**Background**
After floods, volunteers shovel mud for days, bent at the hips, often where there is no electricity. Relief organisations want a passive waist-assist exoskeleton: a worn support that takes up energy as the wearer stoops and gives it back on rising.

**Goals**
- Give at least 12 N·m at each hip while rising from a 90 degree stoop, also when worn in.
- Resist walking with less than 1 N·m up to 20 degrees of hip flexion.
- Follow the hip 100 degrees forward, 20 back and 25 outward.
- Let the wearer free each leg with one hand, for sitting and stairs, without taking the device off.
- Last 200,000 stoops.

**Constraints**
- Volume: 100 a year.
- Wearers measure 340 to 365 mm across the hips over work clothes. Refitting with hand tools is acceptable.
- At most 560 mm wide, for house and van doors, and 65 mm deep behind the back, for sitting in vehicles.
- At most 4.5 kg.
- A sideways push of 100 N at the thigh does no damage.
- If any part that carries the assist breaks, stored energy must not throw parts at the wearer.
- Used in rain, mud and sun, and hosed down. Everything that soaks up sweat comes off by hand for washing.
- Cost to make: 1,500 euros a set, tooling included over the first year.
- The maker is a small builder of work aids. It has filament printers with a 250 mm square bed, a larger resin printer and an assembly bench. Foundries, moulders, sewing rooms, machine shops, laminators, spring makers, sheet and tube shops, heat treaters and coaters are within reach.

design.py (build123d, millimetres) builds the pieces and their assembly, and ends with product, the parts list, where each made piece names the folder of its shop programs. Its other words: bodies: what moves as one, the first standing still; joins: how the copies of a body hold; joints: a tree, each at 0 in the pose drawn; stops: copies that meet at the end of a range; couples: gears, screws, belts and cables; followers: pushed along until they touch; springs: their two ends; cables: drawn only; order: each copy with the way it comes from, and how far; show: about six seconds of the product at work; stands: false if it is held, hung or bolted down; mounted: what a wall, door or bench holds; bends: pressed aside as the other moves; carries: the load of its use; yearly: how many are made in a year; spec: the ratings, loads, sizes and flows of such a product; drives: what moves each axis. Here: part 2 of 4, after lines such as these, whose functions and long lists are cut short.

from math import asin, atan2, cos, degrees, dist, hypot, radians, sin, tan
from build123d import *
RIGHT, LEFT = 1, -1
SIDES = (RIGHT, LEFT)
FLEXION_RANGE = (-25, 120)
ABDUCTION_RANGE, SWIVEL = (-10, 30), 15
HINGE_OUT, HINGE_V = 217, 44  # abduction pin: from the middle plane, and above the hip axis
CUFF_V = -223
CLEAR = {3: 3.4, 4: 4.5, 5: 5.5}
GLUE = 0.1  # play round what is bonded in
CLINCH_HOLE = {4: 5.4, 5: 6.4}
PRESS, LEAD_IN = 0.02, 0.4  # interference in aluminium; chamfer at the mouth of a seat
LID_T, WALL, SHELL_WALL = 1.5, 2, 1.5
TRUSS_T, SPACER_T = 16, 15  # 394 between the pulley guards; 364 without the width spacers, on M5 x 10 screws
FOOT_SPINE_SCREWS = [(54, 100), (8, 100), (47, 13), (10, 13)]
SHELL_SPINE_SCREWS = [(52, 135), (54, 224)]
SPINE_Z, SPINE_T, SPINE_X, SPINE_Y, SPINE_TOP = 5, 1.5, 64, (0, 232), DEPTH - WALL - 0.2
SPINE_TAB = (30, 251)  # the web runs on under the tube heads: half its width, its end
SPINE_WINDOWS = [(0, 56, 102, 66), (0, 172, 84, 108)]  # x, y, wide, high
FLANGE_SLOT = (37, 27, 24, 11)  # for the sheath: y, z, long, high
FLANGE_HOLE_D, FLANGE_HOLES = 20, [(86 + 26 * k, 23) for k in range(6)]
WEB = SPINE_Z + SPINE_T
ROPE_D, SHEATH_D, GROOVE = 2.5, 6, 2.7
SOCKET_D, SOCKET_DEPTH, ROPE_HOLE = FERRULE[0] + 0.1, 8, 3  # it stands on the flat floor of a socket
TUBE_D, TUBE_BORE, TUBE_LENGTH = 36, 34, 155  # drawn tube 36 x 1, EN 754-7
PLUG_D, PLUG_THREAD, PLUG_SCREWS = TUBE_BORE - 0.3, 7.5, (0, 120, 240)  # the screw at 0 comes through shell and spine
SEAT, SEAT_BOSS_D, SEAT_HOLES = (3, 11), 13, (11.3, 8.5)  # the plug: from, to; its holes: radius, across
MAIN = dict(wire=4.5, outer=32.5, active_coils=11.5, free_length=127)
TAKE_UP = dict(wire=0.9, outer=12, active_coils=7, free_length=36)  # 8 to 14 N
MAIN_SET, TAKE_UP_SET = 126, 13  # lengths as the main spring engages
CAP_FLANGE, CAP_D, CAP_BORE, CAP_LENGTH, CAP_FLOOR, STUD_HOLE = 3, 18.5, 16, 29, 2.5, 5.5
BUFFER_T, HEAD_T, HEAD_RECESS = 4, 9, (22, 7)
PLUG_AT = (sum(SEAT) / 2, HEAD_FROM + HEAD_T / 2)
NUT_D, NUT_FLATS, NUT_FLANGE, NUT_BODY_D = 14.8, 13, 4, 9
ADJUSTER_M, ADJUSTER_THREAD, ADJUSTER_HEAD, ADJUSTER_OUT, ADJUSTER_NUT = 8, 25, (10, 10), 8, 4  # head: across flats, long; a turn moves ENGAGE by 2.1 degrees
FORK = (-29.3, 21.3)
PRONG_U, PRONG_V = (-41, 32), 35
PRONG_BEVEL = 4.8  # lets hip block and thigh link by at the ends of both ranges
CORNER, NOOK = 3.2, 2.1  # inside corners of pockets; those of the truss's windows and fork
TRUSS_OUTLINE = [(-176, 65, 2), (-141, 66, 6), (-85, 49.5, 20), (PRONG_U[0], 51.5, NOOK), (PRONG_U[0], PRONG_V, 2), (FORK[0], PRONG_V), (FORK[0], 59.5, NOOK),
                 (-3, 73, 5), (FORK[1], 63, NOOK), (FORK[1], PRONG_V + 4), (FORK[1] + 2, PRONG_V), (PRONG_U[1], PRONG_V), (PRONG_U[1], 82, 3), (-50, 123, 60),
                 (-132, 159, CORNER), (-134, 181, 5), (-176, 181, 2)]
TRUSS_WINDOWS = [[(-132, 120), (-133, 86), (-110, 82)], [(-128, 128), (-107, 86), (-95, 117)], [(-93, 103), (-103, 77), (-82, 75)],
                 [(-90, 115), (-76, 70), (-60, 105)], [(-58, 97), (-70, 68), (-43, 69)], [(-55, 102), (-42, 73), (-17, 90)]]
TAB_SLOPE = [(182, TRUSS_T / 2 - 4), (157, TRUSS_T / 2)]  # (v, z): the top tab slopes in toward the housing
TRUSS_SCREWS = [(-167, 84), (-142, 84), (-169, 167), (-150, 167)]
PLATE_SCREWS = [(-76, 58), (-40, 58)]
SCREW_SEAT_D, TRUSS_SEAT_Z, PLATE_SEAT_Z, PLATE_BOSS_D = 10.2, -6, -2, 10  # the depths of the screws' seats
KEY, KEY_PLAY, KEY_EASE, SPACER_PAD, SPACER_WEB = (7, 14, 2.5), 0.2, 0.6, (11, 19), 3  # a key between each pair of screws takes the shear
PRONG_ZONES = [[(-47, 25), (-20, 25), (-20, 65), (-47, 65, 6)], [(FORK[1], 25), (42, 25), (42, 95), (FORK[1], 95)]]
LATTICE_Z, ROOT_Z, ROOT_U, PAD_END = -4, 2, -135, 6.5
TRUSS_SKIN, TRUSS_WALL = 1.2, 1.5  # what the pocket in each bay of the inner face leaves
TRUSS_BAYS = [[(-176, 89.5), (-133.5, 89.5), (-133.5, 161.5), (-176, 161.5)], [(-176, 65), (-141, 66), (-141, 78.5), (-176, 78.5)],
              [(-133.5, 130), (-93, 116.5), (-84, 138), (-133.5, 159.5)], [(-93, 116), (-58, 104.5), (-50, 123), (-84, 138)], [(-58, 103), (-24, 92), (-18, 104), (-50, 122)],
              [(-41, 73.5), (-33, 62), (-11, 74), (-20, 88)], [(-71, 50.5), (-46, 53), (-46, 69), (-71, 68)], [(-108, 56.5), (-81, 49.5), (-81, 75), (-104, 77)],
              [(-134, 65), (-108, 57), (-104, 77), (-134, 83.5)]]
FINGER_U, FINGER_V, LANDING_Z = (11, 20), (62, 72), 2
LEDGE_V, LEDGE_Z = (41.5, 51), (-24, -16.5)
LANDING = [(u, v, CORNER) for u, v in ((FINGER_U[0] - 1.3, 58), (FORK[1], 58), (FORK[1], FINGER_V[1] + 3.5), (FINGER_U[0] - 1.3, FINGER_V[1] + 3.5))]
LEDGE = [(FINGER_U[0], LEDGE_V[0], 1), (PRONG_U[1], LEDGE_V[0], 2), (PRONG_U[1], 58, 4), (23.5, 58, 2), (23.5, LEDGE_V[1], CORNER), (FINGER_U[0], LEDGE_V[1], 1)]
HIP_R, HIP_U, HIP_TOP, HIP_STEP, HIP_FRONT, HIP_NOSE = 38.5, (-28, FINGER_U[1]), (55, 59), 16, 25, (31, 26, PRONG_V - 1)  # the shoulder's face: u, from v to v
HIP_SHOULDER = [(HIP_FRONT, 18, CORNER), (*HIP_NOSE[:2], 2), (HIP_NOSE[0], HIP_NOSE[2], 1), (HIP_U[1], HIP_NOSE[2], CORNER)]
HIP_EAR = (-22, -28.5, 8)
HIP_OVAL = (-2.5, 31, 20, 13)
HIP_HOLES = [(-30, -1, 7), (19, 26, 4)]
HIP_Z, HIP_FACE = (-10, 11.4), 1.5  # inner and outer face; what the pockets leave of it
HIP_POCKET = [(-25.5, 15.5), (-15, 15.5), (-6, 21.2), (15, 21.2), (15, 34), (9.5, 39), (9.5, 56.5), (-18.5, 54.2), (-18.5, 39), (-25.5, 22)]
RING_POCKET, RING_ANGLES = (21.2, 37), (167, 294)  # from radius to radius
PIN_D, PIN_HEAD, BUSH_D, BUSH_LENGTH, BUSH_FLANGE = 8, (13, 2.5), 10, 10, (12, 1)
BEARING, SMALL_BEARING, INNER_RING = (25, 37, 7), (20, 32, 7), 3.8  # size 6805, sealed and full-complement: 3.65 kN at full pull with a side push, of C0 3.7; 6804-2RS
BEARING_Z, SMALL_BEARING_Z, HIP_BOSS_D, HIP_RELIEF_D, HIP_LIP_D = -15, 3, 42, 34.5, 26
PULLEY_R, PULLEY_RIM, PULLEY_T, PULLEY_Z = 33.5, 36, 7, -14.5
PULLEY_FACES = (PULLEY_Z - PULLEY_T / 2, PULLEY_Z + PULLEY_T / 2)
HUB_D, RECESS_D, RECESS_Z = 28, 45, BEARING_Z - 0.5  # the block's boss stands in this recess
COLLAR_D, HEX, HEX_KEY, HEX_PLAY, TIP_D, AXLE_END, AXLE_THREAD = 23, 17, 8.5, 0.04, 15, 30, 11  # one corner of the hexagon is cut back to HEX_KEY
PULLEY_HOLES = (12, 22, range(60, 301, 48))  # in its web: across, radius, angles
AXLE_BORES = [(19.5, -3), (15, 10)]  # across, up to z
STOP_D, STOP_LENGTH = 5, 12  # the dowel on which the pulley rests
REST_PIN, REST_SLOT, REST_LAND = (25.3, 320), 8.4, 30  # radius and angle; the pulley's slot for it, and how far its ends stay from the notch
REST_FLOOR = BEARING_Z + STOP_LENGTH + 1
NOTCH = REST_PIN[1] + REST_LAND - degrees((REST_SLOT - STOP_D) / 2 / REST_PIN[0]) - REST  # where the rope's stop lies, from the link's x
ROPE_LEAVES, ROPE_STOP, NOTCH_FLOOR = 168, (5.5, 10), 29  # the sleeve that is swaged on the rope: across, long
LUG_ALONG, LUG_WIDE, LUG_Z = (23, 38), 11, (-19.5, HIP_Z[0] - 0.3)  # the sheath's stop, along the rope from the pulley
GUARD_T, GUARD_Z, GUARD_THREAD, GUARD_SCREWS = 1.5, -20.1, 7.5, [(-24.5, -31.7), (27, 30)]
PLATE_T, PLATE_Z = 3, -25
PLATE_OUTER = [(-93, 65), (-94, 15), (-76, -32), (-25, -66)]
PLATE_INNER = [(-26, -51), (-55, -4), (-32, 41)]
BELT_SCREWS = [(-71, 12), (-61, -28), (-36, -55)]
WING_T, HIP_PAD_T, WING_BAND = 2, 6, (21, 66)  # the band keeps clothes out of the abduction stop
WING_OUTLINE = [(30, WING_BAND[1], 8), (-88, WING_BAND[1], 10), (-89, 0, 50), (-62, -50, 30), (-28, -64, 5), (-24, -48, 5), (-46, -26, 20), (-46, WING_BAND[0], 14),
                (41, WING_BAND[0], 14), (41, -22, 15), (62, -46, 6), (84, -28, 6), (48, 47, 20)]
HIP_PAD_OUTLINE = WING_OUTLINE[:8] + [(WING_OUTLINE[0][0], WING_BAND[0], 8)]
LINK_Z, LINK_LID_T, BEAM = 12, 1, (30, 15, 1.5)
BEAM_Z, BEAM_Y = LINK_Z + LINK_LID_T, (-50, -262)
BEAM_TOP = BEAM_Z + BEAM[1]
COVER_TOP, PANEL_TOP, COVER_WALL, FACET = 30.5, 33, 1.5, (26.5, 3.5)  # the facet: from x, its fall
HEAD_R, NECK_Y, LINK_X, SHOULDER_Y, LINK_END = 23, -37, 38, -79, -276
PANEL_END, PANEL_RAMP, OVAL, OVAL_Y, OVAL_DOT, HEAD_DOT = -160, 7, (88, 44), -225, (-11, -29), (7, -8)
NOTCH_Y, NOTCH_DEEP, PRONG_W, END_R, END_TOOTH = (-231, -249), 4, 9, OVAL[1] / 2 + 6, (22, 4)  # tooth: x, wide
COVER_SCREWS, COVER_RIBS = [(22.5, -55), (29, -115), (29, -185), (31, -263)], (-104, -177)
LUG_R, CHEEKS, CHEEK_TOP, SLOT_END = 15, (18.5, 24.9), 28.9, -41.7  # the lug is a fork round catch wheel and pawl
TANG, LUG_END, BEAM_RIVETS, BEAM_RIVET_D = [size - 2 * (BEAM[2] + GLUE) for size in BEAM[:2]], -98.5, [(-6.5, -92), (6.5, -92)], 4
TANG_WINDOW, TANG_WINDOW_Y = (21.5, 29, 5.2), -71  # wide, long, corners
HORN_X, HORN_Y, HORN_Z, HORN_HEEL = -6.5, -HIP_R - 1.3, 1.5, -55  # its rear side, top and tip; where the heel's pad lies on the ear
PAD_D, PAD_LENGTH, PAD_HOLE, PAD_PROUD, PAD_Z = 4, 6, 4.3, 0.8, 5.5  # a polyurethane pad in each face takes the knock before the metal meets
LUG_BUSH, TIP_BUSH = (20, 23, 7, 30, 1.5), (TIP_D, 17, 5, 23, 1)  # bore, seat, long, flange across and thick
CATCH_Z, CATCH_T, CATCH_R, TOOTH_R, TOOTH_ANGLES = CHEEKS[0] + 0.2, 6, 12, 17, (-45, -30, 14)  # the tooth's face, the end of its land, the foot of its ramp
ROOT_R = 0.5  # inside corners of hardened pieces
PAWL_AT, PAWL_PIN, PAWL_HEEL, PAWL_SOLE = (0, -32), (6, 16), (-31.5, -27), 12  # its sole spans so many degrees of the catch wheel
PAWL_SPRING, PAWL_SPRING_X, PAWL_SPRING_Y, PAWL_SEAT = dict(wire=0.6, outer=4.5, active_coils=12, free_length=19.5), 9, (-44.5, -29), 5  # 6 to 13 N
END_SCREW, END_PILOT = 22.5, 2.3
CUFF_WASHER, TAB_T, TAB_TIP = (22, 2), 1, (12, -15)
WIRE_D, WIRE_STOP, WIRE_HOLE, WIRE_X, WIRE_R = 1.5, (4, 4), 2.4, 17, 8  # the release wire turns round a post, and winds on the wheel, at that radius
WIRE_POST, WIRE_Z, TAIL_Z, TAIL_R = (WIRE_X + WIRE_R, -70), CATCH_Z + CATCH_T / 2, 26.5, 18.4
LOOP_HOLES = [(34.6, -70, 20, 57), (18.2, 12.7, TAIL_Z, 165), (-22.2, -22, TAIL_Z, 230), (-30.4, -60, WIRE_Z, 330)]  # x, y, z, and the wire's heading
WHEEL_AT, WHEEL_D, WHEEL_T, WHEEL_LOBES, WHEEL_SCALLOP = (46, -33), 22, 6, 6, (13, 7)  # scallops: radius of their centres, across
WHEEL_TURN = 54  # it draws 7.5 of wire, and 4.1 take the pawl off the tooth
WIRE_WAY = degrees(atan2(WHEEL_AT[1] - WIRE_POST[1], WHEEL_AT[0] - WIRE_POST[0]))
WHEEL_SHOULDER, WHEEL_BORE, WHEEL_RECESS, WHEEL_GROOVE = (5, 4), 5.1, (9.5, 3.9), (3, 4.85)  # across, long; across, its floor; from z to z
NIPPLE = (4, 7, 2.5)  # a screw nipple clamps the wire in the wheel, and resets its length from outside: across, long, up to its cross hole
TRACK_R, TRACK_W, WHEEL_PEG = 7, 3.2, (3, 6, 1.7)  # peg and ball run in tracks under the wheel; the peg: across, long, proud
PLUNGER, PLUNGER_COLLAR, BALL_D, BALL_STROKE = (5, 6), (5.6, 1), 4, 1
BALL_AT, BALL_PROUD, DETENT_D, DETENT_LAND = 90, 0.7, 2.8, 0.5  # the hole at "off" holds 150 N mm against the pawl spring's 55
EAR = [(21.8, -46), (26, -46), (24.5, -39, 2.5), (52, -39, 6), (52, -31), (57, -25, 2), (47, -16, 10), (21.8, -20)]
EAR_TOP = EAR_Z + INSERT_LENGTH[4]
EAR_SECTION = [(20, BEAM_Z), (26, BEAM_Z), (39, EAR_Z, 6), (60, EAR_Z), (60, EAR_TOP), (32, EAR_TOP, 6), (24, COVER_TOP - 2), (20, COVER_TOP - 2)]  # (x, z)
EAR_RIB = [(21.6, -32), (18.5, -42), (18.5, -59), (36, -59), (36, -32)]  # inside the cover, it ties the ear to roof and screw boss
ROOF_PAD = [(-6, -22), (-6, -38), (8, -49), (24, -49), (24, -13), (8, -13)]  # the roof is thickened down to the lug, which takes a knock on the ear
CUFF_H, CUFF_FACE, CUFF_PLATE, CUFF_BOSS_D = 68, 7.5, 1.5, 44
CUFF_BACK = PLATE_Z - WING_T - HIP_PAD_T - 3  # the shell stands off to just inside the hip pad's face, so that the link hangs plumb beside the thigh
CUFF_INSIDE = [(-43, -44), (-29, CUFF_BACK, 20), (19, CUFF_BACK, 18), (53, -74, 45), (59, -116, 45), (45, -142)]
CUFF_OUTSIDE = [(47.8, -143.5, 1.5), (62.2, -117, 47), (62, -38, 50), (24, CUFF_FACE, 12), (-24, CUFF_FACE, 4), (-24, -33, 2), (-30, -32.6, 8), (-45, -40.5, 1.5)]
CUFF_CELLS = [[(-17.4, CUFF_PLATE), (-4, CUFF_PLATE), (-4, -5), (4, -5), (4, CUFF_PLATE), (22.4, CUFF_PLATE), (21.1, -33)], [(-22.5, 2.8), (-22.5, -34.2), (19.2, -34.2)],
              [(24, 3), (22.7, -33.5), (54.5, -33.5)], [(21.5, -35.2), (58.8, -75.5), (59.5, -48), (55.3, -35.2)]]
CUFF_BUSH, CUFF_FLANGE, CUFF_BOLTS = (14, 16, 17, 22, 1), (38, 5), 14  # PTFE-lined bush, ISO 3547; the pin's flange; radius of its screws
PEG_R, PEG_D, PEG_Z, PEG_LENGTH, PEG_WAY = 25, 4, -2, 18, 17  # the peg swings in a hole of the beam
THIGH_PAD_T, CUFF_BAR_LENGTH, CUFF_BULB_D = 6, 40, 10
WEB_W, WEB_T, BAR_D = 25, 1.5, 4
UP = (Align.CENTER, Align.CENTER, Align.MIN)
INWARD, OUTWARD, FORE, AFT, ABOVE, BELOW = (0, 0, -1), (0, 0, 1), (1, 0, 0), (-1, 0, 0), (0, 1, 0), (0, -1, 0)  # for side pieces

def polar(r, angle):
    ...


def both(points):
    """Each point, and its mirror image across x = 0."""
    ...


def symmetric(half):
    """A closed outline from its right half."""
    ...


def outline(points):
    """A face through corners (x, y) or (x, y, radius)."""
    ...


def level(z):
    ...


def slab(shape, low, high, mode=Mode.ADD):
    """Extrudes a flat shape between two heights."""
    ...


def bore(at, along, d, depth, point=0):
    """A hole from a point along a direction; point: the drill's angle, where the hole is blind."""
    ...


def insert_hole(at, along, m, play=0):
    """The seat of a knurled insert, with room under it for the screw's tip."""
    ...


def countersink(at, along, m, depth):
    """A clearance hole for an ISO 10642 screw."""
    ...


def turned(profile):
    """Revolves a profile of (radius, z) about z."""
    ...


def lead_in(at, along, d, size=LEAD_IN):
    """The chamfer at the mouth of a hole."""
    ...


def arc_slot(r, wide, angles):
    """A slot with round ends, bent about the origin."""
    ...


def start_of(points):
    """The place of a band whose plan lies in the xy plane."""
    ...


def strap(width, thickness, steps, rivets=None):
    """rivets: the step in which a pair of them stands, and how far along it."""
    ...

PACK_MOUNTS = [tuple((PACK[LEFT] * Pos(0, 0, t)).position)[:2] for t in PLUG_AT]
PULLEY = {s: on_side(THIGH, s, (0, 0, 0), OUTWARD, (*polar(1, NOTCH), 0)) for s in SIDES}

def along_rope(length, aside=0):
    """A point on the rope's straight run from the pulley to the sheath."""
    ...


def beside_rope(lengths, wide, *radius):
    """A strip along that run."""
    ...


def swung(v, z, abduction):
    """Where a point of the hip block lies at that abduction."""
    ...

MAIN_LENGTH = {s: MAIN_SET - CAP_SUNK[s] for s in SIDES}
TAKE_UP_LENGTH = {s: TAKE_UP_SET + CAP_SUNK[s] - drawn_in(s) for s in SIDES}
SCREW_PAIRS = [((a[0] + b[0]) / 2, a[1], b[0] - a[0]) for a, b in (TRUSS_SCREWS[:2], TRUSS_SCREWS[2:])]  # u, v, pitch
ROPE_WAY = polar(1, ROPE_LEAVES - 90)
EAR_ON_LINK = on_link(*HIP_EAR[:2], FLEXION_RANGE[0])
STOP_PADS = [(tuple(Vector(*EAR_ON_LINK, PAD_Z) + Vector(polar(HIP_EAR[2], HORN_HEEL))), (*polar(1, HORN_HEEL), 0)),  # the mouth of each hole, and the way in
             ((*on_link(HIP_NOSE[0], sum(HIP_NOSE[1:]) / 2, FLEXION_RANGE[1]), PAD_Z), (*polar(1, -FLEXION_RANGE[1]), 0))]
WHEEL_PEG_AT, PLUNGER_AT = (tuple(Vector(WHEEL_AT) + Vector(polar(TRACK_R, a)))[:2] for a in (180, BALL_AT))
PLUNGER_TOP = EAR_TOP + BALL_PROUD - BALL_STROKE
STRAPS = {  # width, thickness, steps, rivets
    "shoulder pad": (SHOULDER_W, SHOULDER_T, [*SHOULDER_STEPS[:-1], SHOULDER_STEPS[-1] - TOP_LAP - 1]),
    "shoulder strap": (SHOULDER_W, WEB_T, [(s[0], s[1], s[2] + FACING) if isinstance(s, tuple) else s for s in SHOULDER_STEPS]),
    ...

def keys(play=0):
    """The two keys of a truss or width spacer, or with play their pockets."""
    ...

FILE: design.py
# ================================================================ spine and spring pack
SPINE_HOLES = [(*p, CLEAR[4]) for p in both(PACK_MOUNTS)] + [(*p, CLINCH_HOLE[4]) for p in both(FOOT_SPINE_SCREWS + SHELL_SPINE_SCREWS)]
SPINE_TAB_OUTLINE = symmetric([(SPINE_TAB[0] + 16, SPINE_Y[1]), (*SPINE_TAB, 4)])


def make_spine_channel():
    x, t = SPINE_X, SPINE_T
    section = symmetric([(x, SPINE_Z, 2 * t), (x, SPINE_TOP), (x - t, SPINE_TOP), (x - t, WEB, t)])
    with BuildPart() as spine:
        extrude(Plane.XZ.offset(-SPINE_Y[0]) * outline(section), amount=SPINE_Y[1] - SPINE_Y[0], dir=(0, 1, 0))
        slab(outline(SPINE_TAB_OUTLINE), SPINE_Z, WEB)
        with BuildSketch(level(SPINE_Z)):
            for wx, wy, wide, high in SPINE_WINDOWS:
                with Locations((wx, wy)):
                    RectangleRounded(wide, high, 10)
            for hx, hy, d in SPINE_HOLES:
                with Locations((hx, hy)):
                    Circle(d / 2)
        extrude(amount=t, mode=Mode.SUBTRACT)
        with BuildSketch(Plane.YZ):
            with Locations(FLANGE_SLOT[:2]):
                SlotOverall(*FLANGE_SLOT[2:])
            with Locations(*FLANGE_HOLES):
                Circle(FLANGE_HOLE_D / 2)
        extrude(amount=x, both=True, mode=Mode.SUBTRACT)
    return spine.part


def shaft(*lands, ease=0.4):
    """Profile of a turned outside from (diameter, z from, z to) in rising order, with its two ends chamfered."""
    points = [p for d, a, b in lands for p in ((d / 2, a), (d / 2, b))]
    (r0, z0), (r1, z1) = points[0], points[-1]
    return [(r0 - ease, z0), (r0, z0 + ease), *points[1:-1], (r1, z1 - ease), (r1 - ease, z1)]


def solid_shaft(profile):
    turned([(0, profile[0][1]), *profile, (0, profile[-1][1])])


def flats(across, d):
    """What is milled off a round of diameter d to leave a hexagon."""
    with BuildSketch() as waste:
        Circle(d / 2 + 1)
        RegularPolygon(across / 2, 6, major_radius=False, mode=Mode.SUBTRACT)
    return waste.sketch


def radial_holes(d, t):
    """Start and direction of the three screw holes round a plug or tube of diameter d."""
    return [((*polar(d / 2, a), t), (*polar(-1, a), 0)) for a in PLUG_SCREWS]


SPRING_SEAT = shaft((SEAT_BOSS_D, 0, SEAT[0]), (PLUG_D, *SEAT))
SEAT_VENTS = [polar(SEAT_HOLES[0], a + 60) for a in PLUG_SCREWS]


def make_spring_seat():
    with BuildPart() as seat:
        solid_shaft(SPRING_SEAT)
        Hole(ADJUSTER_M / 2)
        with Locations(*SEAT_VENTS):
            Hole(SEAT_HOLES[1] / 2)
        for at, way in radial_holes(PLUG_D, PLUG_AT[0]):
            bore(at, way, 4, PLUG_THREAD)  # M4
            bore(at, way, 3.3, PLUG_THREAD + 2, 118)
    return seat.part


def make_guide_tube():
    with BuildPart() as tube:
        with BuildSketch():
            Circle(TUBE_D / 2)
            Circle(TUBE_BORE / 2, mode=Mode.SUBTRACT)
        extrude(amount=TUBE_LENGTH)
        for t in PLUG_AT:
            for at, way in radial_holes(TUBE_D, t):
                bore(at, way, CLEAR[4], 3)
    return tube.part


def make_spring(coil, length):
    with BuildPart() as spring:
        with BuildSketch():
            Circle(coil["outer"] / 2)
            Circle(coil["outer"] / 2 - coil["wire"], mode=Mode.SUBTRACT)
        extrude(amount=length)
    return spring.part


def make_main_spring_right():
    return make_spring(MAIN, MAIN_LENGTH[RIGHT])


def make_main_spring_left():
    return make_spring(MAIN, MAIN_LENGTH[LEFT])


def make_take_up_spring_right():
    return make_spring(TAKE_UP, TAKE_UP_LENGTH[RIGHT])


def make_take_up_spring_left():
    return make_spring(TAKE_UP, TAKE_UP_LENGTH[LEFT])


SPRING_CAP = shaft((CAP_D, -CAP_LENGTH, -CAP_FLANGE), (TUBE_BORE - 0.6, -CAP_FLANGE, 0))


def make_spring_cap():
    with BuildPart() as cap:
        solid_shaft(SPRING_CAP)
        bore((0, 0, 0), (0, 0, -1), CAP_BORE, CAP_LENGTH - CAP_FLOOR)
        Hole(STUD_HOLE / 2)
    return cap.part


CABLE_NUT = shaft((NUT_BODY_D, -TAKE_UP_SET, 0), (NUT_D, 0, NUT_FLANGE))


def make_cable_nut():
    with BuildPart() as nut:
        solid_shaft(CABLE_NUT)
        slab(flats(NUT_FLATS, NUT_D), 0, NUT_FLANGE, Mode.SUBTRACT)
        Hole(5 / 2)  # M5 for the rope's stud
    return nut.part


TUBE_HEAD = shaft((PLUG_D, 0, HEAD_T))


def make_tube_head():
    with BuildPart() as head:
        solid_shaft(TUBE_HEAD)
        bore((0, 0, 0), (0, 0, 1), *HEAD_RECESS)
        for at, way in radial_holes(PLUG_D, HEAD_T / 2):
            bore(at, way, 4, PLUG_THREAD)  # M4
    return head.part


def make_cap_buffer():
    with BuildPart() as buffer:
        Cylinder(MAIN["outer"] / 2, BUFFER_T, align=UP)
        Hole(HEAD_RECESS[0] / 2)
    return buffer.part


# ================================================================ truss and hip plate
def truss_pads():
    """The pads under the two pairs of screws."""
    return [outline([(u + i * (pitch / 2 + PAD_END), v + k * KEY[1] / 2, 6) for i, k in ((-1, -1), (1, -1), (1, 1), (-1, 1))]) for u, v, pitch in SCREW_PAIRS]


def lattice_zone():
    """All that lies ahead of the root, with a tongue under each pad."""
    _, low, high, _ = PRONG_ZONES[1]
    tongues = [p for u, v, pitch in SCREW_PAIRS for p in ((ROOT_U, v - KEY[1] / 2, CORNER), (u - pitch / 2 - PAD_END, v - KEY[1] / 2, 6),
                                                          (u - pitch / 2 - PAD_END, v + KEY[1] / 2, 6), (ROOT_U, v + KEY[1] / 2, CORNER))]
    return outline([(ROOT_U, low[1]), *tongues[:-1], (-146, tongues[-1][1], 6), (-126, 158), high, low])


def truss_windows():
    return [outline([(*p, NOOK) for p in window]) for window in TRUSS_WINDOWS]


def truss_pockets():
    return [Face(outline(bay).outer_wire().offset_2d(-TRUSS_WALL - CORNER, Kind.INTERSECTION).offset_2d(CORNER)) for bay in TRUSS_BAYS]


BEVEL_FROM = HINGE_V + PIN_HEAD[0] / 2


def make_truss_right():
    half = TRUSS_T / 2
    with BuildPart() as truss:
        slab(outline(TRUSS_OUTLINE), ROOT_Z, half)
        slab(outline(TRUSS_OUTLINE) & lattice_zone(), LATTICE_Z, ROOT_Z)
        for solid in [outline(TRUSS_OUTLINE) & outline(zone) for zone in PRONG_ZONES] + truss_pads():
            slab(solid, -half, LATTICE_Z)
        add(Pos(0, 0, -half) * keys())
        with Locations(*[(u, v, PLATE_Z + PLATE_T) for u, v in PLATE_SCREWS]):
            Cylinder(PLATE_BOSS_D / 2, -PLATE_Z - PLATE_T, align=UP)
        slab(outline(LEDGE), LEDGE_Z[0], -half)
        slab(outline([(0, PRONG_V), (FORK[1], PRONG_V), (FORK[1], FINGER_V[0]), (0, FINGER_V[0])]), LEDGE_Z[1], -half, Mode.SUBTRACT)
        slab(outline(LANDING), -half, LANDING_Z, Mode.SUBTRACT)
        for window in truss_windows():
            slab(window, -half, half, Mode.SUBTRACT)
        for pocket in truss_pockets():
            slab(pocket, -half, half - TRUSS_SKIN, Mode.SUBTRACT)
        extrude(Plane.YZ * outline([*TAB_SLOPE, (TAB_SLOPE[0][0], half)]), amount=-TRUSS_OUTLINE[0][0], dir=AFT, mode=Mode.SUBTRACT)
        for screws, seat in ((TRUSS_SCREWS, TRUSS_SEAT_Z), (PLATE_SCREWS, PLATE_SEAT_Z)):
            for u, v in screws:
                bore((u, v, half), INWARD, SCREW_SEAT_D, half - seat)
                bore((u, v, half), INWARD, CLEAR[5], half - PLATE_Z)
        # The prongs' ends are bevelled for the hip block's shoulder and lug, and the front edge for the thigh link
        for k in (-1, 1):
            tip = [(PRONG_V, k * half), (PRONG_V + PRONG_BEVEL, k * half), (PRONG_V, k * (half - PRONG_BEVEL))]
            extrude(Plane.YZ.offset(PRONG_U[0]) * outline(tip), amount=PRONG_U[1] - PRONG_U[0], mode=Mode.SUBTRACT)
        bevel = [(half, PRONG_U[1] - PRONG_BEVEL), (half, PRONG_U[1]), (half - PRONG_BEVEL, PRONG_U[1])]
        extrude(Plane.ZX.offset(BEVEL_FROM) * outline(bevel), amount=35, dir=ABOVE, mode=Mode.SUBTRACT)
        with Locations((PRONG_U[1] + 0.5, BEVEL_FROM, half - PRONG_BEVEL - 0.5)):
            Cone(0, PRONG_BEVEL + 1, PRONG_BEVEL + 1, align=UP, mode=Mode.SUBTRACT)
        bore((PRONG_U[1], HINGE_V, 0), AFT, PIN_D, PRONG_U[1] - PRONG_U[0])
        lead_in((PRONG_U[1], HINGE_V, 0), AFT, PIN_D)
    return truss.part


def make_truss_left():
    return mirror(make_truss_right(), Plane.XY)


def make_width_spacer_right():
    outer, inner = -TRUSS_T / 2, -TRUSS_T / 2 - SPACER_T
    with BuildPart() as spacer:
        with BuildSketch(level(inner)):
            for u, v, pitch in SCREW_PAIRS:
                with Locations((u, v)):
                    RectangleRounded(pitch + SPACER_PAD[0], SPACER_PAD[1], 7)
            lower, upper = (Vector(p[:2]) for p in SCREW_PAIRS)
            SlotCenterPoint((lower + upper) / 2, upper, SPACER_WEB)
        extrude(amount=SPACER_T)
        add(Pos(0, 0, inner) * keys())
        add(Pos(0, 0, outer) * keys(KEY_PLAY), mode=Mode.SUBTRACT)
        for u, v in TRUSS_SCREWS:
            bore((u, v, outer), INWARD, CLEAR[5], SPACER_T)
    return spacer.part


def make_width_spacer_left():
    return mirror(make_width_spacer_right(), Plane.XY)


def make_hip_plate():
    with BuildPart() as plate:
        with BuildSketch() as plan:
            with BuildLine():
                Line(PLATE_OUTER[0], PLATE_OUTER[1])
                ThreePointArc(*PLATE_OUTER[1:])
                Line(PLATE_OUTER[-1], PLATE_INNER[0])
                ThreePointArc(*PLATE_INNER)
                Polyline(PLATE_INNER[-1], (PLATE_INNER[-1][0], 66), PLATE_OUTER[0])
            make_face()
            fillet(plan.vertices().filter_by(lambda v: v.Y > 60 or v.Y < -45), 3)
            with Locations(*PLATE_SCREWS):
                Circle(CLINCH_HOLE[5] / 2, mode=Mode.SUBTRACT)
            with Locations(*BELT_SCREWS):
                Circle(3 / 2, mode=Mode.SUBTRACT)  # M3
        extrude(amount=PLATE_T)
    return plate.part


def cut_sheet(points, holes, thickness):
    with BuildPart() as sheet:
        slab(outline(points), 0, thickness)
        for x, y, d in holes:
            bore((x, y, 0), (0, 0, 1), d, thickness)
    return sheet.part


def make_belt_wing():
    return cut_sheet(WING_OUTLINE, [(*p, CLEAR[3]) for p in BELT_SCREWS] + [(*p, 9.5) for p in PLATE_SCREWS], WING_T)


def make_hip_pad():
    return cut_sheet(HIP_PAD_OUTLINE, [(*p, 8) for p in BELT_SCREWS] + [(*p, 6) for p in PLATE_SCREWS], HIP_PAD_T)


# ================================================================ hip joint
def hip_outline(finger=False):
    with BuildSketch() as plan:
        Circle(HIP_R)
        add(outline([(-50, HIP_STEP), (50, HIP_STEP), (50, 50), (-50, 50)]), mode=Mode.SUBTRACT)
        add(outline([(HIP_FRONT, -50), (50, -50), (50, 50), (HIP_FRONT, 50)]), mode=Mode.SUBTRACT)
        add(outline([(HIP_U[0], 0), (HIP_FRONT, 0), *HIP_SHOULDER, (HIP_U[1], HIP_TOP[1], 2), (HIP_U[0], HIP_TOP[0], 2)]))
        with Locations(HIP_EAR[:2]):
            Circle(HIP_EAR[2])
        hollow = lambda v: dist((v.X, v.Y), (HIP_U[0], HIP_STEP)) < 0.01 or abs(dist((v.X, v.Y), HIP_EAR[:2]) - HIP_EAR[2]) + abs(hypot(v.X, v.Y) - HIP_R) < 0.01
        fillet(plan.vertices().filter_by(hollow), CORNER)
        if finger:
            add(finger_outline())
            fillet(plan.vertices().sort_by_distance((FINGER_U[0], HIP_TOP[1]))[0], CORNER)
    return plan.sketch.face()


def hip_pockets():
    """The pockets in the block's inner face."""
    return [arc_slot(sum(RING_POCKET) / 2, RING_POCKET[1] - RING_POCKET[0], RING_ANGLES), outline([(*p, CORNER) for p in HIP_POCKET])]


def finger_section():
    """(v, z): its outer face, which lies on the landing at one end of abduction, its back, and its underside, which lies on the ledge at the other."""
    least, most = ABDUCTION_RANGE
    root, top = (swung(v, LANDING_Z, -least) for v in FINGER_V)
    (v, z), slant = swung(LEDGE_V[1], LEDGE_Z[0], -most), tan(radians(most))
    return [root, top, (top[0], z + (top[0] - v) * slant), (v, z), (v - (HIP_Z[0] - z) * slant, HIP_Z[0])]


def finger_outline():
    return outline([(FINGER_U[0], HIP_TOP[0]), (FINGER_U[1], HIP_TOP[0]), *((u, finger_section()[1][0], 1) for u in reversed(FINGER_U))])


HIP_BORES = [(BEARING[1] - PRESS, BEARING_Z + BEARING[2]), (HIP_RELIEF_D, SMALL_BEARING_Z), (SMALL_BEARING[1] - PRESS, SMALL_BEARING_Z + SMALL_BEARING[2]),
             (HIP_LIP_D, HIP_Z[1])]  # across, up to z: each bearing is pressed against a shoulder


def make_hip_block_right():
    inner, outer = HIP_Z
    with BuildPart() as block:
        slab(hip_outline(finger=True), inner, 0)
        slab(finger_outline(), LUG_Z[0], inner)
        extrude(Plane.YZ * outline([(HINGE_V, finger_section()[0][1]), *finger_section(), (HINGE_V, inner)]), amount=HIP_FRONT, mode=Mode.INTERSECT)
        slab(hip_outline(), inner, outer)
        slab(beside_rope(LUG_ALONG, LUG_WIDE, 2), *LUG_Z)
        slab(beside_rope(LUG_ALONG, LUG_WIDE, 2) & hip_outline(), LUG_Z[1], inner)
        with Locations((0, 0, BEARING_Z)):
            Cylinder(HIP_BOSS_D / 2, inner - BEARING_Z, align=UP)
        for d, end in HIP_BORES:
            bore((0, 0, BEARING_Z), OUTWARD, d, end - BEARING_Z)
        lead_in((0, 0, BEARING_Z), OUTWARD, HIP_BORES[0][0])
        for pocket in hip_pockets():
            slab(pocket, inner, outer - HIP_FACE, Mode.SUBTRACT)
        with BuildSketch(level(inner)):
            with Locations(HIP_OVAL[:2]):
                SlotOverall(*HIP_OVAL[2:])
            for u, v, d in HIP_HOLES:
                with Locations((u, v)):
                    Circle(d / 2)
        extrude(amount=outer - inner, mode=Mode.SUBTRACT)
        bore((*polar(*REST_PIN), inner), OUTWARD, STOP_D - PRESS, REST_FLOOR - inner)
        bore((*polar(*REST_PIN), inner), OUTWARD, STOP_D - 0.2, REST_FLOOR + 1 - inner, 118)
        for at in GUARD_SCREWS:
            bore((*at, inner), OUTWARD, 3, GUARD_THREAD)  # M3
            bore((*at, inner), OUTWARD, 2.5, GUARD_THREAD + 2, 118)
        bore((HIP_U[1], HINGE_V, 0), AFT, BUSH_D, HIP_U[1] - HIP_U[0])
        # The lug is slotted, so that a made-up rope is laid in
        slab(beside_rope((LUG_ALONG[0] - 1, LUG_ALONG[1] + 1), ROPE_HOLE), LUG_Z[0], PULLEY_Z + ROPE_HOLE / 2, Mode.SUBTRACT)
        bore((*along_rope(LUG_ALONG[1]), PULLEY_Z), -Vector(ROPE_WAY), SOCKET_D, SOCKET_DEPTH)
    return block.part


def make_hip_block_left():
    return mirror(make_hip_block_right(), Plane.XY)


def make_pulley_guard_right():  # it shuts in the pulley and the bare rope, and keeps the rope in its groove
    with BuildPart() as guard:
        with BuildSketch(level(GUARD_Z)):
            Circle(HIP_R)
            add(beside_rope((0, LUG_ALONG[0]), LUG_WIDE - 1))
            with Locations(*GUARD_SCREWS):
                Circle(4)
        extrude(amount=HIP_Z[0] - GUARD_Z)
        with BuildSketch(level(GUARD_Z + GUARD_T)):
            Circle(HIP_R - GUARD_T)
            add(beside_rope((0, LUG_ALONG[1]), LUG_WIDE - 1 - 2 * GUARD_T))
        extrude(amount=HIP_Z[0] - GUARD_Z, mode=Mode.SUBTRACT)
        slab(beside_rope((LUG_ALONG[0] - 0.3, LUG_ALONG[1]), LUG_WIDE + 0.6), GUARD_Z, HIP_Z[0], Mode.SUBTRACT)
        for at in GUARD_SCREWS:
            countersink((*at, GUARD_Z), OUTWARD, 3, HIP_Z[0] - GUARD_Z)
    return guard.part


def make_pulley_guard_left():
    return mirror(make_pulley_guard_right(), Plane.XY)


PIN_GROOVE = (6, PRONG_U[0] - 1.05, PRONG_U[0] - 0.3)  # DIN 6799 6, behind the fork where the pin carries no load
PIN_SHANK = PIN_D - 0.05
PIN_WAIST = [(PIN_SHANK / 2, -17), (3, -14), (3, 6), (PIN_SHANK / 2, 9)]  # (radius, u), between the bushes
HINGE_PIN = shaft((PIN_SHANK, PRONG_U[0] - 3, PIN_GROOVE[1]), PIN_GROOVE, (PIN_SHANK, PIN_GROOVE[2], PRONG_U[1]), (PIN_HEAD[0], PRONG_U[1], PRONG_U[1] + PIN_HEAD[1]), ease=0.6)
HINGE_BUSH = shaft((BUSH_D + 2 * PRESS, -BUSH_LENGTH, 0), (BUSH_FLANGE[0], 0, BUSH_FLANGE[1]), ease=0.3)


def make_hinge_pin():
    with BuildPart() as pin:
        solid_shaft(sorted(HINGE_PIN + PIN_WAIST, key=lambda p: p[1]))
    return pin.part


def make_hinge_bush():
    with BuildPart() as bush:
        solid_shaft(HINGE_BUSH)
        Hole(PIN_D / 2)
    return bush.part


# Pulley and axle are one piece, which is symmetric about its x and serves both sides
HEX_Z, HEX_D = (CHEEKS[0] + 0.1, CHEEKS[1] - 0.1), 19.4

AXLE = [(BEARING[0] / 2, BEARING_Z), (BEARING[0] / 2, BEARING_Z + BEARING[2]), (COLLAR_D / 2, BEARING_Z + BEARING[2] + 1), (COLLAR_D / 2, SMALL_BEARING_Z - 0.2),
        (SMALL_BEARING[0] / 2, SMALL_BEARING_Z - 0.2), (SMALL_BEARING[0] / 2, HEX_Z[0] - 0.5), *shaft((HEX_D, *HEX_Z), (TIP_D - 0.04, HEX_Z[1], AXLE_END))[1:]]
PULLEY_EDGE, WEB_HOLES = shaft((2 * PULLEY_RIM, *PULLEY_FACES)), [polar(PULLEY_HOLES[1], a) for a in PULLEY_HOLES[2]]


def keyed_hexagon(play=0):
    """A hexagon with its corner on x cut back, so that the catch wheel goes on one way only."""
    r, key = (HEX + play) / 2 / cos(radians(30)), HEX_KEY + play / 2
    side = (r - key) / tan(radians(30))
    return [(key, side), *(polar(r, 60 * k) for k in range(1, 6)), (key, -side)]


def pulley_recess():
    with BuildSketch() as plan:
        Circle(RECESS_D / 2)
        add(arc_slot(REST_PIN[0], REST_SLOT, (REST_LAND, 360 - REST_LAND)))
    return plan.sketch.face()


NOTCH_HALF = ROPE_STOP[1] / 2 + 0.2  # the rope's stop drops into an open notch, and bears on its wall
ROPE_END = {s: PULLEY[s] * Plane(origin=(PULLEY_R - 0.3, -s * NOTCH_HALF, PULLEY_Z), z_dir=(0, s, 0)).location for s in SIDES}


def rope_notch():
    return outline([(x, k * NOTCH_HALF, 1.6) for x, k in ((NOTCH_FLOOR, -1), (PULLEY_RIM + 3, -1), (PULLEY_RIM + 3, 1), (NOTCH_FLOOR, 1))])


def make_hip_pulley():
    root, low, high = PULLEY_R - ROPE_D / 2, PULLEY_Z - GROOVE / 2, PULLEY_Z + GROOVE / 2
    with BuildPart() as pulley:
        solid_shaft([*PULLEY_EDGE[:2], (PULLEY_RIM, low), (root, low, GROOVE / 2), (root, high, GROOVE / 2), (PULLEY_RIM, high), *PULLEY_EDGE[2:]])
        slab(pulley_recess(), RECESS_Z, PULLEY_FACES[1], Mode.SUBTRACT)
        slab(rope_notch(), *PULLEY_FACES, Mode.SUBTRACT)
        with Locations(*WEB_HOLES):
            Hole(PULLEY_HOLES[0] / 2)
        solid_shaft([(HUB_D / 2, RECESS_Z), (HUB_D / 2, BEARING_Z), *AXLE])
        with BuildSketch(level(HEX_Z[0])):
            Circle(HEX_D)
            add(outline(keyed_hexagon(-HEX_PLAY)), mode=Mode.SUBTRACT)
        extrude(amount=HEX_Z[1] - HEX_Z[0], mode=Mode.SUBTRACT)
        for d, end in AXLE_BORES:
            bore((0, 0, PULLEY_FACES[0]), OUTWARD, d, end - PULLEY_FACES[0], 118)
        Hole(4.2 / 2)
        bore((0, 0, AXLE_END), INWARD, 5, AXLE_THREAD)  # M5
    return pulley.part


# ================================================================ release: the link drives the pulley by a pawl, which a wire lifts
CATCH_HOLE = [(*tuple(Vector(p).rotate(Axis.Z, NOTCH))[:2], ROOT_R) for p in keyed_hexagon()]


def make_catch_wheel():
    face, land, foot = TOOTH_ANGLES
    with BuildPart() as wheel:
        with BuildSketch() as plan:
            Circle(CATCH_R)
            add(outline([(0, 0), polar(TOOTH_R, face), polar(TOOTH_R, land), polar(CATCH_R, foot)]))
            fillet(plan.vertices().sort_by_distance(polar(CATCH_R, face))[0], ROOT_R)
            add(outline(CATCH_HOLE), mode=Mode.SUBTRACT)
        extrude(amount=CATCH_T)
    return wheel.part


PAWL_BORE = PAWL_PIN[0] + 0.1
# The tooth's push draws the pawl in by 14 degrees at the tooth's tip and 25 at its root, more than friction holds, until the sole lies on the wheel
PAWL_NOSE_R, PAWL_END = (CATCH_R + 0.03) / cos(radians(PAWL_SOLE / 2)), WIRE_X + 2.5
PAWL_OUTLINE = [(*polar(PAWL_NOSE_R, TOOTH_ANGLES[0]), ROOT_R), (*polar(PAWL_NOSE_R, TOOTH_ANGLES[0] - PAWL_SOLE), 2), (2.5, -20, 20), (-6, -28, 5), (-6, -38, 6), (5, -38, 4.5),
                *((PAWL_SPRING_X + k * PAWL_SEAT / 2, y, ROOT_R) for k, y in ((-1, PAWL_HEEL[0]), (-1, PAWL_SPRING_Y[1]), (1, PAWL_SPRING_Y[1]), (1, PAWL_HEEL[0]))),
                (PAWL_END, PAWL_HEEL[0], 1), (PAWL_END, PAWL_HEEL[1], 0.5), (14, PAWL_HEEL[1], 1), (10, -22, 5), polar(TOOTH_R + 0.5, TOOTH_ANGLES[0])]


def make_pawl():
    with BuildPart() as pawl:
        slab(outline(PAWL_OUTLINE), 0, CATCH_T)
        bore((*PAWL_AT, 0), OUTWARD, PAWL_BORE, CATCH_T)
        bore((WIRE_X, PAWL_HEEL[0], CATCH_T / 2), ABOVE, WIRE_HOLE, PAWL_HEEL[1] - PAWL_HEEL[0])
    return pawl.part


def make_pawl_spring():
    return make_spring(PAWL_SPRING, PAWL_SPRING_Y[1] - PAWL_SPRING_Y[0])


# ================================================================ thigh link
TANG_Z = (BEAM_Z + (BEAM[1] - TANG[1]) / 2, BEAM_TOP - (BEAM[1] - TANG[1]) / 2)
FORK_END, BEAM_RIVET_HOLE = BEAM_Y[0], BEAM_RIVET_D + 0.1
END_SCREWS = [(0, CUFF_V + k * END_SCREW) for k in (1, -1)]
PEG_WAY_AT = (0, CUFF_V - PEG_R * cos(radians(SWIVEL)))


def lug_outline():
    with BuildSketch() as plan:
        Circle(LUG_R)
        add(outline(symmetric([(TANG[0] / 2, LUG_END, 4), (TANG[0] / 2, 0)])))
        fillet(plan.vertices().filter_by(lambda v: abs(hypot(v.X, v.Y) - LUG_R) < 0.01 and v.Y < -1), 12)
    return plan.sketch.face()


def horn_outline():
    with BuildSketch() as plan:
        add(outline([(HORN_X, HORN_Y), (HORN_X, FORK_END, 5), (TANG[0] / 2, FORK_END), (TANG[0] / 2, HORN_Y)]))
        Rectangle(2 * HIP_NOSE[0], 2 * HIP_R, rotation=-FLEXION_RANGE[1], mode=Mode.SUBTRACT)
        with Locations(EAR_ON_LINK):
            Circle(HIP_EAR[2], mode=Mode.SUBTRACT)
    return plan.sketch.face()


def make_thigh_lug_right():
    with BuildPart() as lug:
        slab(lug_outline(), BEAM_Z, CHEEK_TOP)
        slab(horn_outline(), HORN_Z, BEAM_Z)
        for low, high in ((BEAM_Z, TANG_Z[0]), (TANG_Z[1], CHEEK_TOP)):
            slab(outline(symmetric([(LUG_R, LUG_END - 1), (LUG_R, FORK_END)])), low, high, Mode.SUBTRACT)
        with BuildSketch(Plane.YZ):
            with Locations((0, sum(CHEEKS) / 2)):
                SlotOverall(-2 * SLOT_END, CHEEKS[1] - CHEEKS[0])
        extrude(amount=LUG_R, both=True, mode=Mode.SUBTRACT)
        with BuildSketch():
            Circle(TIP_BUSH[1] / 2)
            with Locations(PAWL_AT):
                Circle((PAWL_PIN[0] - PRESS) / 2)
            with Locations(*BEAM_RIVETS):
                Circle(BEAM_RIVET_HOLE / 2)
            with Locations((0, TANG_WINDOW_Y)):
                RectangleRounded(*TANG_WINDOW)
        extrude(amount=CHEEK_TOP, mode=Mode.SUBTRACT)
        bore((0, 0, BEAM_Z), OUTWARD, LUG_BUSH[1], CHEEKS[0] - BEAM_Z)
        for at, way in STOP_PADS:
            bore(Vector(at) - Vector(way), way, PAD_HOLE, PAD_LENGTH - PAD_PROUD + 1, 118)
        bore((PAWL_SPRING_X, PAWL_AT[1], WIRE_Z), BELOW, PAWL_SEAT, PAWL_AT[1] - PAWL_SPRING_Y[0], 118)
        lead_in((0, 0, BEAM_Z), OUTWARD, LUG_BUSH[1])
        lead_in((0, 0, CHEEK_TOP), INWARD, TIP_BUSH[1])
    return lug.part


def make_thigh_lug_left():
    return mirror(make_thigh_lug_right(), Plane.XY)


def make_thigh_beam():  # 30 x 15 x 1.5 tube
    with BuildPart() as beam:
        with BuildSketch(Plane.XZ.offset(-BEAM_Y[0])):
            with Locations((0, BEAM_Z + BEAM[1] / 2)):
                Rectangle(*BEAM[:2])
                Rectangle(BEAM[0] - 2 * BEAM[2], BEAM[1] - 2 * BEAM[2], mode=Mode.SUBTRACT)
        extrude(amount=BEAM_Y[0] - BEAM_Y[1])
        for d, places in ((BEAM_RIVET_HOLE, BEAM_RIVETS), (CUFF_BUSH[1], [(0, CUFF_V)])):
            for at in places:
                bore((*at, BEAM_TOP), INWARD, d, BEAM[1])
        for at in END_SCREWS:
            bore((*at, BEAM_TOP), INWARD, END_PILOT, BEAM[2])
        bore((*PEG_WAY_AT, BEAM_Z), OUTWARD, PEG_WAY, BEAM[2])
    return beam.part


def link_outline():
    """The link's plan without its notches."""
    with BuildSketch() as plan:
        Circle(HEAD_R)
        add(outline(symmetric([(LINK_X, LINK_END + 8), (LINK_X, SHOULDER_Y, 12), (HEAD_R, NECK_Y, 30), (HEAD_R, 0)])))
    return plan.sketch.face()


def link_end():
    """The round end under the end plate, and the two teeth and two prongs beside it."""
    with BuildSketch() as plan:
        with Locations((0, LINK_END + END_R)):
            Circle(END_R)
        add(outline(symmetric([(LINK_X, LINK_END), (LINK_X, LINK_END + 9)])), mode=Mode.INTERSECT)
        with Locations(*both([(LINK_X - PRONG_W / 2, LINK_END + 4.5)])):
            Rectangle(PRONG_W, 9)
        with Locations(*both([(END_TOOTH[0], LINK_END + 5)])):
            Rectangle(END_TOOTH[1], 8)
    return plan.sketch


def link_notches(grow=0):
    with BuildSketch() as plan:
        with Locations(*both([(LINK_X, sum(NOTCH_Y) / 2)])):
            RectangleRounded(2 * (NOTCH_DEEP + grow), NOTCH_Y[0] - NOTCH_Y[1] + 2 * grow, 1.5 + grow)
    return plan.sketch


def over_facets(lower=0):
    """What lies over the two facets that fall from the link's middle to its edges."""
    x, z, wide = FACET[0], COVER_TOP - lower, LINK_X - FACET[0]
    with BuildPart() as waste:
        for s in SIDES:
            extrude(Plane.XZ * outline([(s * x, z), (s * (x + 2 * wide), z - 2 * FACET[1]), (s * (x + 2 * wide), z + 5), (s * x, z + 5)]), amount=-LINK_END, dir=BELOW)
    return waste.part


def cover_room():
    """The hollow of the thigh cover, without its ribs and bosses."""
    with BuildPart() as room:
        with BuildSketch(level(BEAM_Z)):
            add(link_outline())
            offset(amount=-COVER_WALL, kind=Kind.INTERSECTION)
            add(link_notches(COVER_WALL), mode=Mode.SUBTRACT)
            with Locations(*both(COVER_SCREWS)):
                Circle(3.8, mode=Mode.SUBTRACT)
            add(outline(EAR_RIB), mode=Mode.SUBTRACT)
            with Locations(WIRE_POST):  # the release wire's post
                Circle(WIRE_R - WIRE_D / 2, mode=Mode.SUBTRACT)
                Circle(WIRE_R - WIRE_D / 2 - WALL)
        extrude(amount=COVER_TOP - COVER_WALL - BEAM_Z)
        add(over_facets(COVER_WALL), mode=Mode.SUBTRACT)
        with BuildSketch(level(COVER_TOP - COVER_WALL)):
            with Locations((0, (HEAD_R + PANEL_END) / 2)):
                SlotOverall(HEAD_R - PANEL_END - 6, 2 * HEAD_R - 6, rotation=90)
        extrude(amount=PANEL_TOP - COVER_TOP)
        slab(outline(ROOF_PAD), COVER_TOP - COVER_WALL, PANEL_TOP, Mode.SUBTRACT)
        with Locations((0, LINK_END + END_R, BEAM_Z)):
            Cylinder(END_R - COVER_WALL, BEAM[1] - COVER_WALL, align=UP)
        for y in COVER_RIBS:  # cross ribs clasp the beam
            with Locations((0, y, BEAM_Z)):
                Box(2 * LINK_X, COVER_WALL, PANEL_TOP, align=UP, mode=Mode.SUBTRACT)
                Box(BEAM[0] + 0.4, COVER_WALL, BEAM[1], align=UP)
    return room.part


def cover_ear():
    """The wheel's ear, whose root is as deep as the cover, with seats for insert, peg and plunger."""
    with BuildPart() as ear:
        slab(outline(EAR), BEAM_Z, COVER_TOP)
        extrude(Plane.XZ * outline(EAR_SECTION), amount=-FORK_END, dir=BELOW, mode=Mode.INTERSECT)
        bore((*WHEEL_AT, EAR_TOP), INWARD, 5 + GLUE, EAR_TOP)
        bore((*WHEEL_PEG_AT, EAR_TOP), INWARD, WHEEL_PEG[0] + GLUE, WHEEL_PEG[1] - WHEEL_PEG[2])
        bore((*PLUNGER_AT, EAR_TOP), INWARD, PLUNGER[0] + GLUE, EAR_TOP)
        bore((*PLUNGER_AT, EAR_TOP), INWARD, PLUNGER_COLLAR[0] + 2 * GLUE, EAR_TOP - PLUNGER_TOP + PLUNGER_COLLAR[1])
    return ear.part


def make_thigh_cover_right():
    ramp = [(HEAD_R - 1, PANEL_END + HEAD_R - PANEL_RAMP - 1, COVER_TOP), (HEAD_R - 2, PANEL_END + HEAD_R, PANEL_TOP - 0.5)]  # radius, y, z
    with BuildPart() as cover:
        slab(link_outline(), BEAM_Z, COVER_TOP)
        chamfer(cover.faces().sort_by(Axis.Z)[-1].edges().filter_by(lambda e: e.center().Y > LINK_END + 9), 1.5)
        slab(link_end(), BEAM_Z, COVER_TOP - 1.5)
        add(over_facets(), mode=Mode.SUBTRACT)
        with BuildSketch(level(COVER_TOP - 1.5)):
            with Locations((0, (HEAD_R + PANEL_END) / 2)):
                SlotOverall(HEAD_R - PANEL_END, 2 * HEAD_R, rotation=90)
        extrude(amount=PANEL_TOP - COVER_TOP + 1.5)
        chamfer(cover.faces().sort_by(Axis.Z)[-1].edges(), 1.5)
        loft([Face(Wire.make_circle(r, Plane(origin=(0, y, z)))) for r, y, z in ramp])
        with BuildSketch(level(COVER_TOP - 1.5)):
            with Locations((0, OVAL_Y)):
                SlotOverall(OVAL[0] + 8, OVAL[1] + 8, rotation=90)
        extrude(amount=3)
        slab(link_notches(), BEAM_Z, PANEL_TOP, Mode.SUBTRACT)
        add(cover_ear())
        add(cover_room(), mode=Mode.SUBTRACT)
        with BuildSketch(level(BEAM_TOP)):
            with Locations((0, OVAL_Y)):
                SlotOverall(OVAL[0] + 0.6, OVAL[1] + 0.6, rotation=90)
        extrude(amount=PANEL_TOP - BEAM_TOP, mode=Mode.SUBTRACT)
        for x, y in both(COVER_SCREWS):
            insert_hole((x, y, BEAM_Z), OUTWARD, 3, GLUE)
        for (x, y, z, way), wires in zip(LOOP_HOLES, (1, 2, 1, 1)):
            with Locations(Plane(origin=(x, y, z), z_dir=(*polar(1, way), 0))):
                Cylinder(wires * WIRE_D / 2 + 0.3, 10, mode=Mode.SUBTRACT)
        with Locations(Pos(*WIRE_POST, TAIL_Z - WIRE_D) * Rot(0, 0, WIRE_WAY) * Pos(5, -WIRE_R - 0.5)):  # the release wire leaves by a slot in the cover's edge
            Box(12, WIRE_HOLE, PANEL_TOP - TAIL_Z, align=UP, mode=Mode.SUBTRACT)
        bore((0, 0, PANEL_TOP), INWARD, 10.5, COVER_WALL)  # the axle screw's head stands in it
        bore((*HEAD_DOT, PANEL_TOP), INWARD, 4, COVER_WALL)
        bore((0, LINK_END, BEAM_Z + 1), ABOVE, 4, 12)  # drain
    return cover.part


def make_thigh_cover_left():
    return mirror(make_thigh_cover_right(), Plane.XY)


def make_head_lid():  # it stays on the lug, behind the hip block
    with BuildPart() as lid:
        with BuildSketch():
            add(link_outline())
            split(bisect_by=Plane(origin=(0, FORK_END, 0), z_dir=ABOVE))
            Circle(LUG_BUSH[3] / 2 + 0.5, mode=Mode.SUBTRACT)
            add(Face(horn_outline().outer_wire().offset_2d(0.3)), mode=Mode.SUBTRACT)
        extrude(amount=LINK_LID_T)
    return lid.part


def make_thigh_lid():  # it goes on last, when the release wire has been laid round its post
    with BuildPart() as lid:
        with BuildSketch(level(LINK_Z)):
            add(link_outline())
            add(link_end())
            split(bisect_by=Plane(origin=(0, FORK_END - 0.3, 0), z_dir=BELOW))
            add(link_notches(), mode=Mode.SUBTRACT)
            with Locations(*BEAM_RIVETS):
                Circle(BEAM_RIVET_D, mode=Mode.SUBTRACT)
            with Locations(*both(COVER_SCREWS)):
                Circle(CLEAR[3] / 2, mode=Mode.SUBTRACT)
            with Locations((0, CUFF_V)):
                Circle(CUFF_BOSS_D / 2 + 2, mode=Mode.SUBTRACT)
            with Locations(PEG_WAY_AT):
                Circle(PEG_WAY / 2 + 0.5, mode=Mode.SUBTRACT)
        extrude(amount=LINK_LID_T)
    return lid.part


def tab_outline(grow=0):
    """The tab washer's plan, about the cuff pin."""
    with BuildSketch() as plan:
        Circle(CUFF_WASHER[0] / 2 + 0.5 + grow)
        SlotCenterPoint((TAB_TIP[0] / 2, TAB_TIP[1] / 2), (TAB_TIP[0] * 0.9, TAB_TIP[1] * 0.9), 6 + 2 * grow)
    return plan.sketch.face()


def make_end_plate():
    with BuildPart() as plate:
        with BuildSketch():
            with Locations((0, OVAL_Y - CUFF_V)):
                SlotOverall(*OVAL, rotation=90)
            add(tab_outline(0.3), mode=Mode.SUBTRACT)
            with Locations((0, END_SCREW), (0, -END_SCREW), OVAL_DOT):
                Circle(CLEAR[3] / 2, mode=Mode.SUBTRACT)
        extrude(amount=2)
    return plate.part


def make_tab_washer():
    with BuildPart() as washer:
        with BuildSketch():
            add(tab_outline())
            Circle(CUFF_BUSH[1] / 2 + 0.2, mode=Mode.SUBTRACT)
        extrude(amount=TAB_T)
    return washer.part


LOOP_WHEEL = shaft((WHEEL_D, 0, WHEEL_GROOVE[0]), (2 * WIRE_R - WIRE_D, *WHEEL_GROOVE), (WHEEL_D, WHEEL_GROOVE[1], WHEEL_T))
SCALLOPS = [polar(WHEEL_SCALLOP[0], (k + 0.5) * 360 / WHEEL_LOBES) for k in range(WHEEL_LOBES)]
DETENTS, DETENT_DEPTH = [polar(TRACK_R, s * (BALL_AT - WHEEL_TURN / 2)) for s in SIDES], 1


def wheel_tracks():
    """The tracks under the wheel, each with its depth.

    The ball is out of its track only when the pawl is 1.6 clear of the tooth; a wheel that is let go sooner springs back to "on"."""
    swing = WHEEL_TURN / 2 - degrees((TRACK_W - WHEEL_PEG[0]) / 2 / TRACK_R)
    free = (BALL_AT - WHEEL_TURN / 2 + degrees(((DETENT_D + TRACK_W) / 2 + DETENT_LAND) / TRACK_R), BALL_AT + WHEEL_TURN / 2)
    return [(arc_slot(TRACK_R, TRACK_W, (180 - swing, 180 + swing)), WHEEL_PEG[2] + 0.3), *((arc_slot(TRACK_R, TRACK_W, [s * a for a in free]), DETENT_DEPTH) for s in SIDES)]


def make_loop_wheel():
    """The knob of the release, which winds the wire in its groove; it is symmetric about its x, and serves both sides."""
    with BuildPart() as wheel:
        solid_shaft(LOOP_WHEEL)
        with Locations(*SCALLOPS):
            Hole(WHEEL_SCALLOP[1] / 2)
        Hole(WHEEL_BORE / 2)
        bore((0, 0, WHEEL_T), INWARD, WHEEL_RECESS[0], WHEEL_T - WHEEL_RECESS[1])
        bore((WIRE_R, 0, 0), OUTWARD, NIPPLE[0] + 0.1, WHEEL_T)
        for track, depth in wheel_tracks():
            slab(track, 0, depth, Mode.SUBTRACT)
        for at in DETENTS:
            bore((*at, 0), OUTWARD, DETENT_D, DETENT_DEPTH, 118)
    return wheel.part


CUFF_BOSS, CUFF_PIN_END, CUFF_THREAD = BEAM_Z - CUFF_BUSH[4] - 0.1, BEAM_TOP + TAB_T + 0.1, 10  # the screw clamps its washer on the pin's end
CUFF_SEAT = CUFF_BOSS - CUFF_FLANGE[1]
CUFF_PIN = shaft((CUFF_FLANGE[0], CUFF_SEAT, CUFF_BOSS), (CUFF_BUSH[0] - 0.04, CUFF_BOSS, CUFF_PIN_END), ease=0.6)
CUFF_BOLT_PLACES = [polar(CUFF_BOLTS, 45 + 90 * k) for k in range(4)]
CUFF_BAR_PLACES = [start_of([end, inner]) * Pos(BAR_D / 2, 0, side * BAR_D / 2)
                   for end, inner, side in ((CUFF_INSIDE[0], CUFF_INSIDE[1], 1), (CUFF_INSIDE[-1], CUFF_INSIDE[-2], -1))]


def make_cuff_pin():
    with BuildPart() as pin:
        solid_shaft(CUFF_PIN)
        Hole(5 / 2)
        bore((0, 0, CUFF_PIN_END), INWARD, 6, CUFF_THREAD)  # M6
        with Locations(*CUFF_BOLT_PLACES):
            Hole(4 / 2)  # M4
    return pin.part


def make_cuff():
    rim = CUFF_BOSS - 0.4
    with BuildPart() as cuff:
        slab(outline(CUFF_INSIDE + CUFF_OUTSIDE), -CUFF_H / 2, CUFF_H / 2)
        for cell in CUFF_CELLS:
            slab(outline([(*p, 1) for p in cell]), -CUFF_H / 2, CUFF_H / 2, Mode.SUBTRACT)
        revolve(outline([(0, CUFF_SEAT - 2), (CUFF_BOSS_D / 2 + 1, CUFF_SEAT - 2), (CUFF_BOSS_D / 2 + 1, rim - 2.5), (CUFF_BOSS_D / 2, rim), (0, rim)]), Axis.Y)
        bore((0, CUFF_SEAT, 0), ABOVE, CUFF_FLANGE[0] + 0.3, CUFF_FLANGE[1])
        lead_in((0, rim, 0), BELOW, CUFF_FLANGE[0] + 0.3)
        for x, z in CUFF_BOLT_PLACES:
            bore((x, CUFF_PLATE, z), BELOW, 9.4, CUFF_PLATE - CUFF_BACK + 1)  # the way in for screw and driver
            countersink((x, CUFF_PLATE, z), ABOVE, 4, CUFF_SEAT - CUFF_PLATE)
        for z in (-PEG_R, PEG_R):  # the peg goes in the lower one
            bore((0, rim, z), BELOW, PEG_D + GLUE, rim - PEG_Z)
        for place in CUFF_BAR_PLACES:  # a steel bar for the strap, across a notch in each end
            x, y, _ = place.position
            with Locations((x, y, 0)):
                Cylinder(CUFF_BULB_D / 2, CUFF_H)
            with Locations(place):
                Box(CUFF_BULB_D + 3, WEB_W + 0.6, CUFF_BULB_D + 4, mode=Mode.SUBTRACT)
            bore((x, y, -CUFF_BAR_LENGTH / 2), (0, 0, 1), BAR_D + GLUE, CUFF_H)
    return cuff.part


# ================================================================ harness
def make_shoulder_pad():
    return strap(*STRAPS["shoulder pad"])


def make_shoulder_strap():
    return strap(*STRAPS["shoulder strap"])


def make_top_strap():
    return strap(*STRAPS["top strap"])


def make_side_strap_right():
    return strap(*STRAPS["side strap right"])


def make_side_strap_left():
    return strap(*STRAPS["side strap left"])


def make_top_tab():
    return strap(*STRAPS["top tab"])


def make_side_tab():
    return strap(*STRAPS["side tab"])


def make_chest_strap_right():
    return strap(*STRAPS["chest strap right"])


def make_chest_strap_left():
    return strap(*STRAPS["chest strap left"])


def make_lumbar_band():
    return strap(*STRAPS["lumbar band"])


def make_buttock_strap():
    return strap(*STRAPS["buttock strap"])


def make_belt_front():
    return strap(*STRAPS["belt front"])


def make_belt_webbing():
    return strap(*STRAPS["belt webbing"])


def make_thigh_strap():
    return strap(*STRAPS["thigh strap"])


def make_thigh_pad():
    return strap(*STRAPS["thigh pad"])
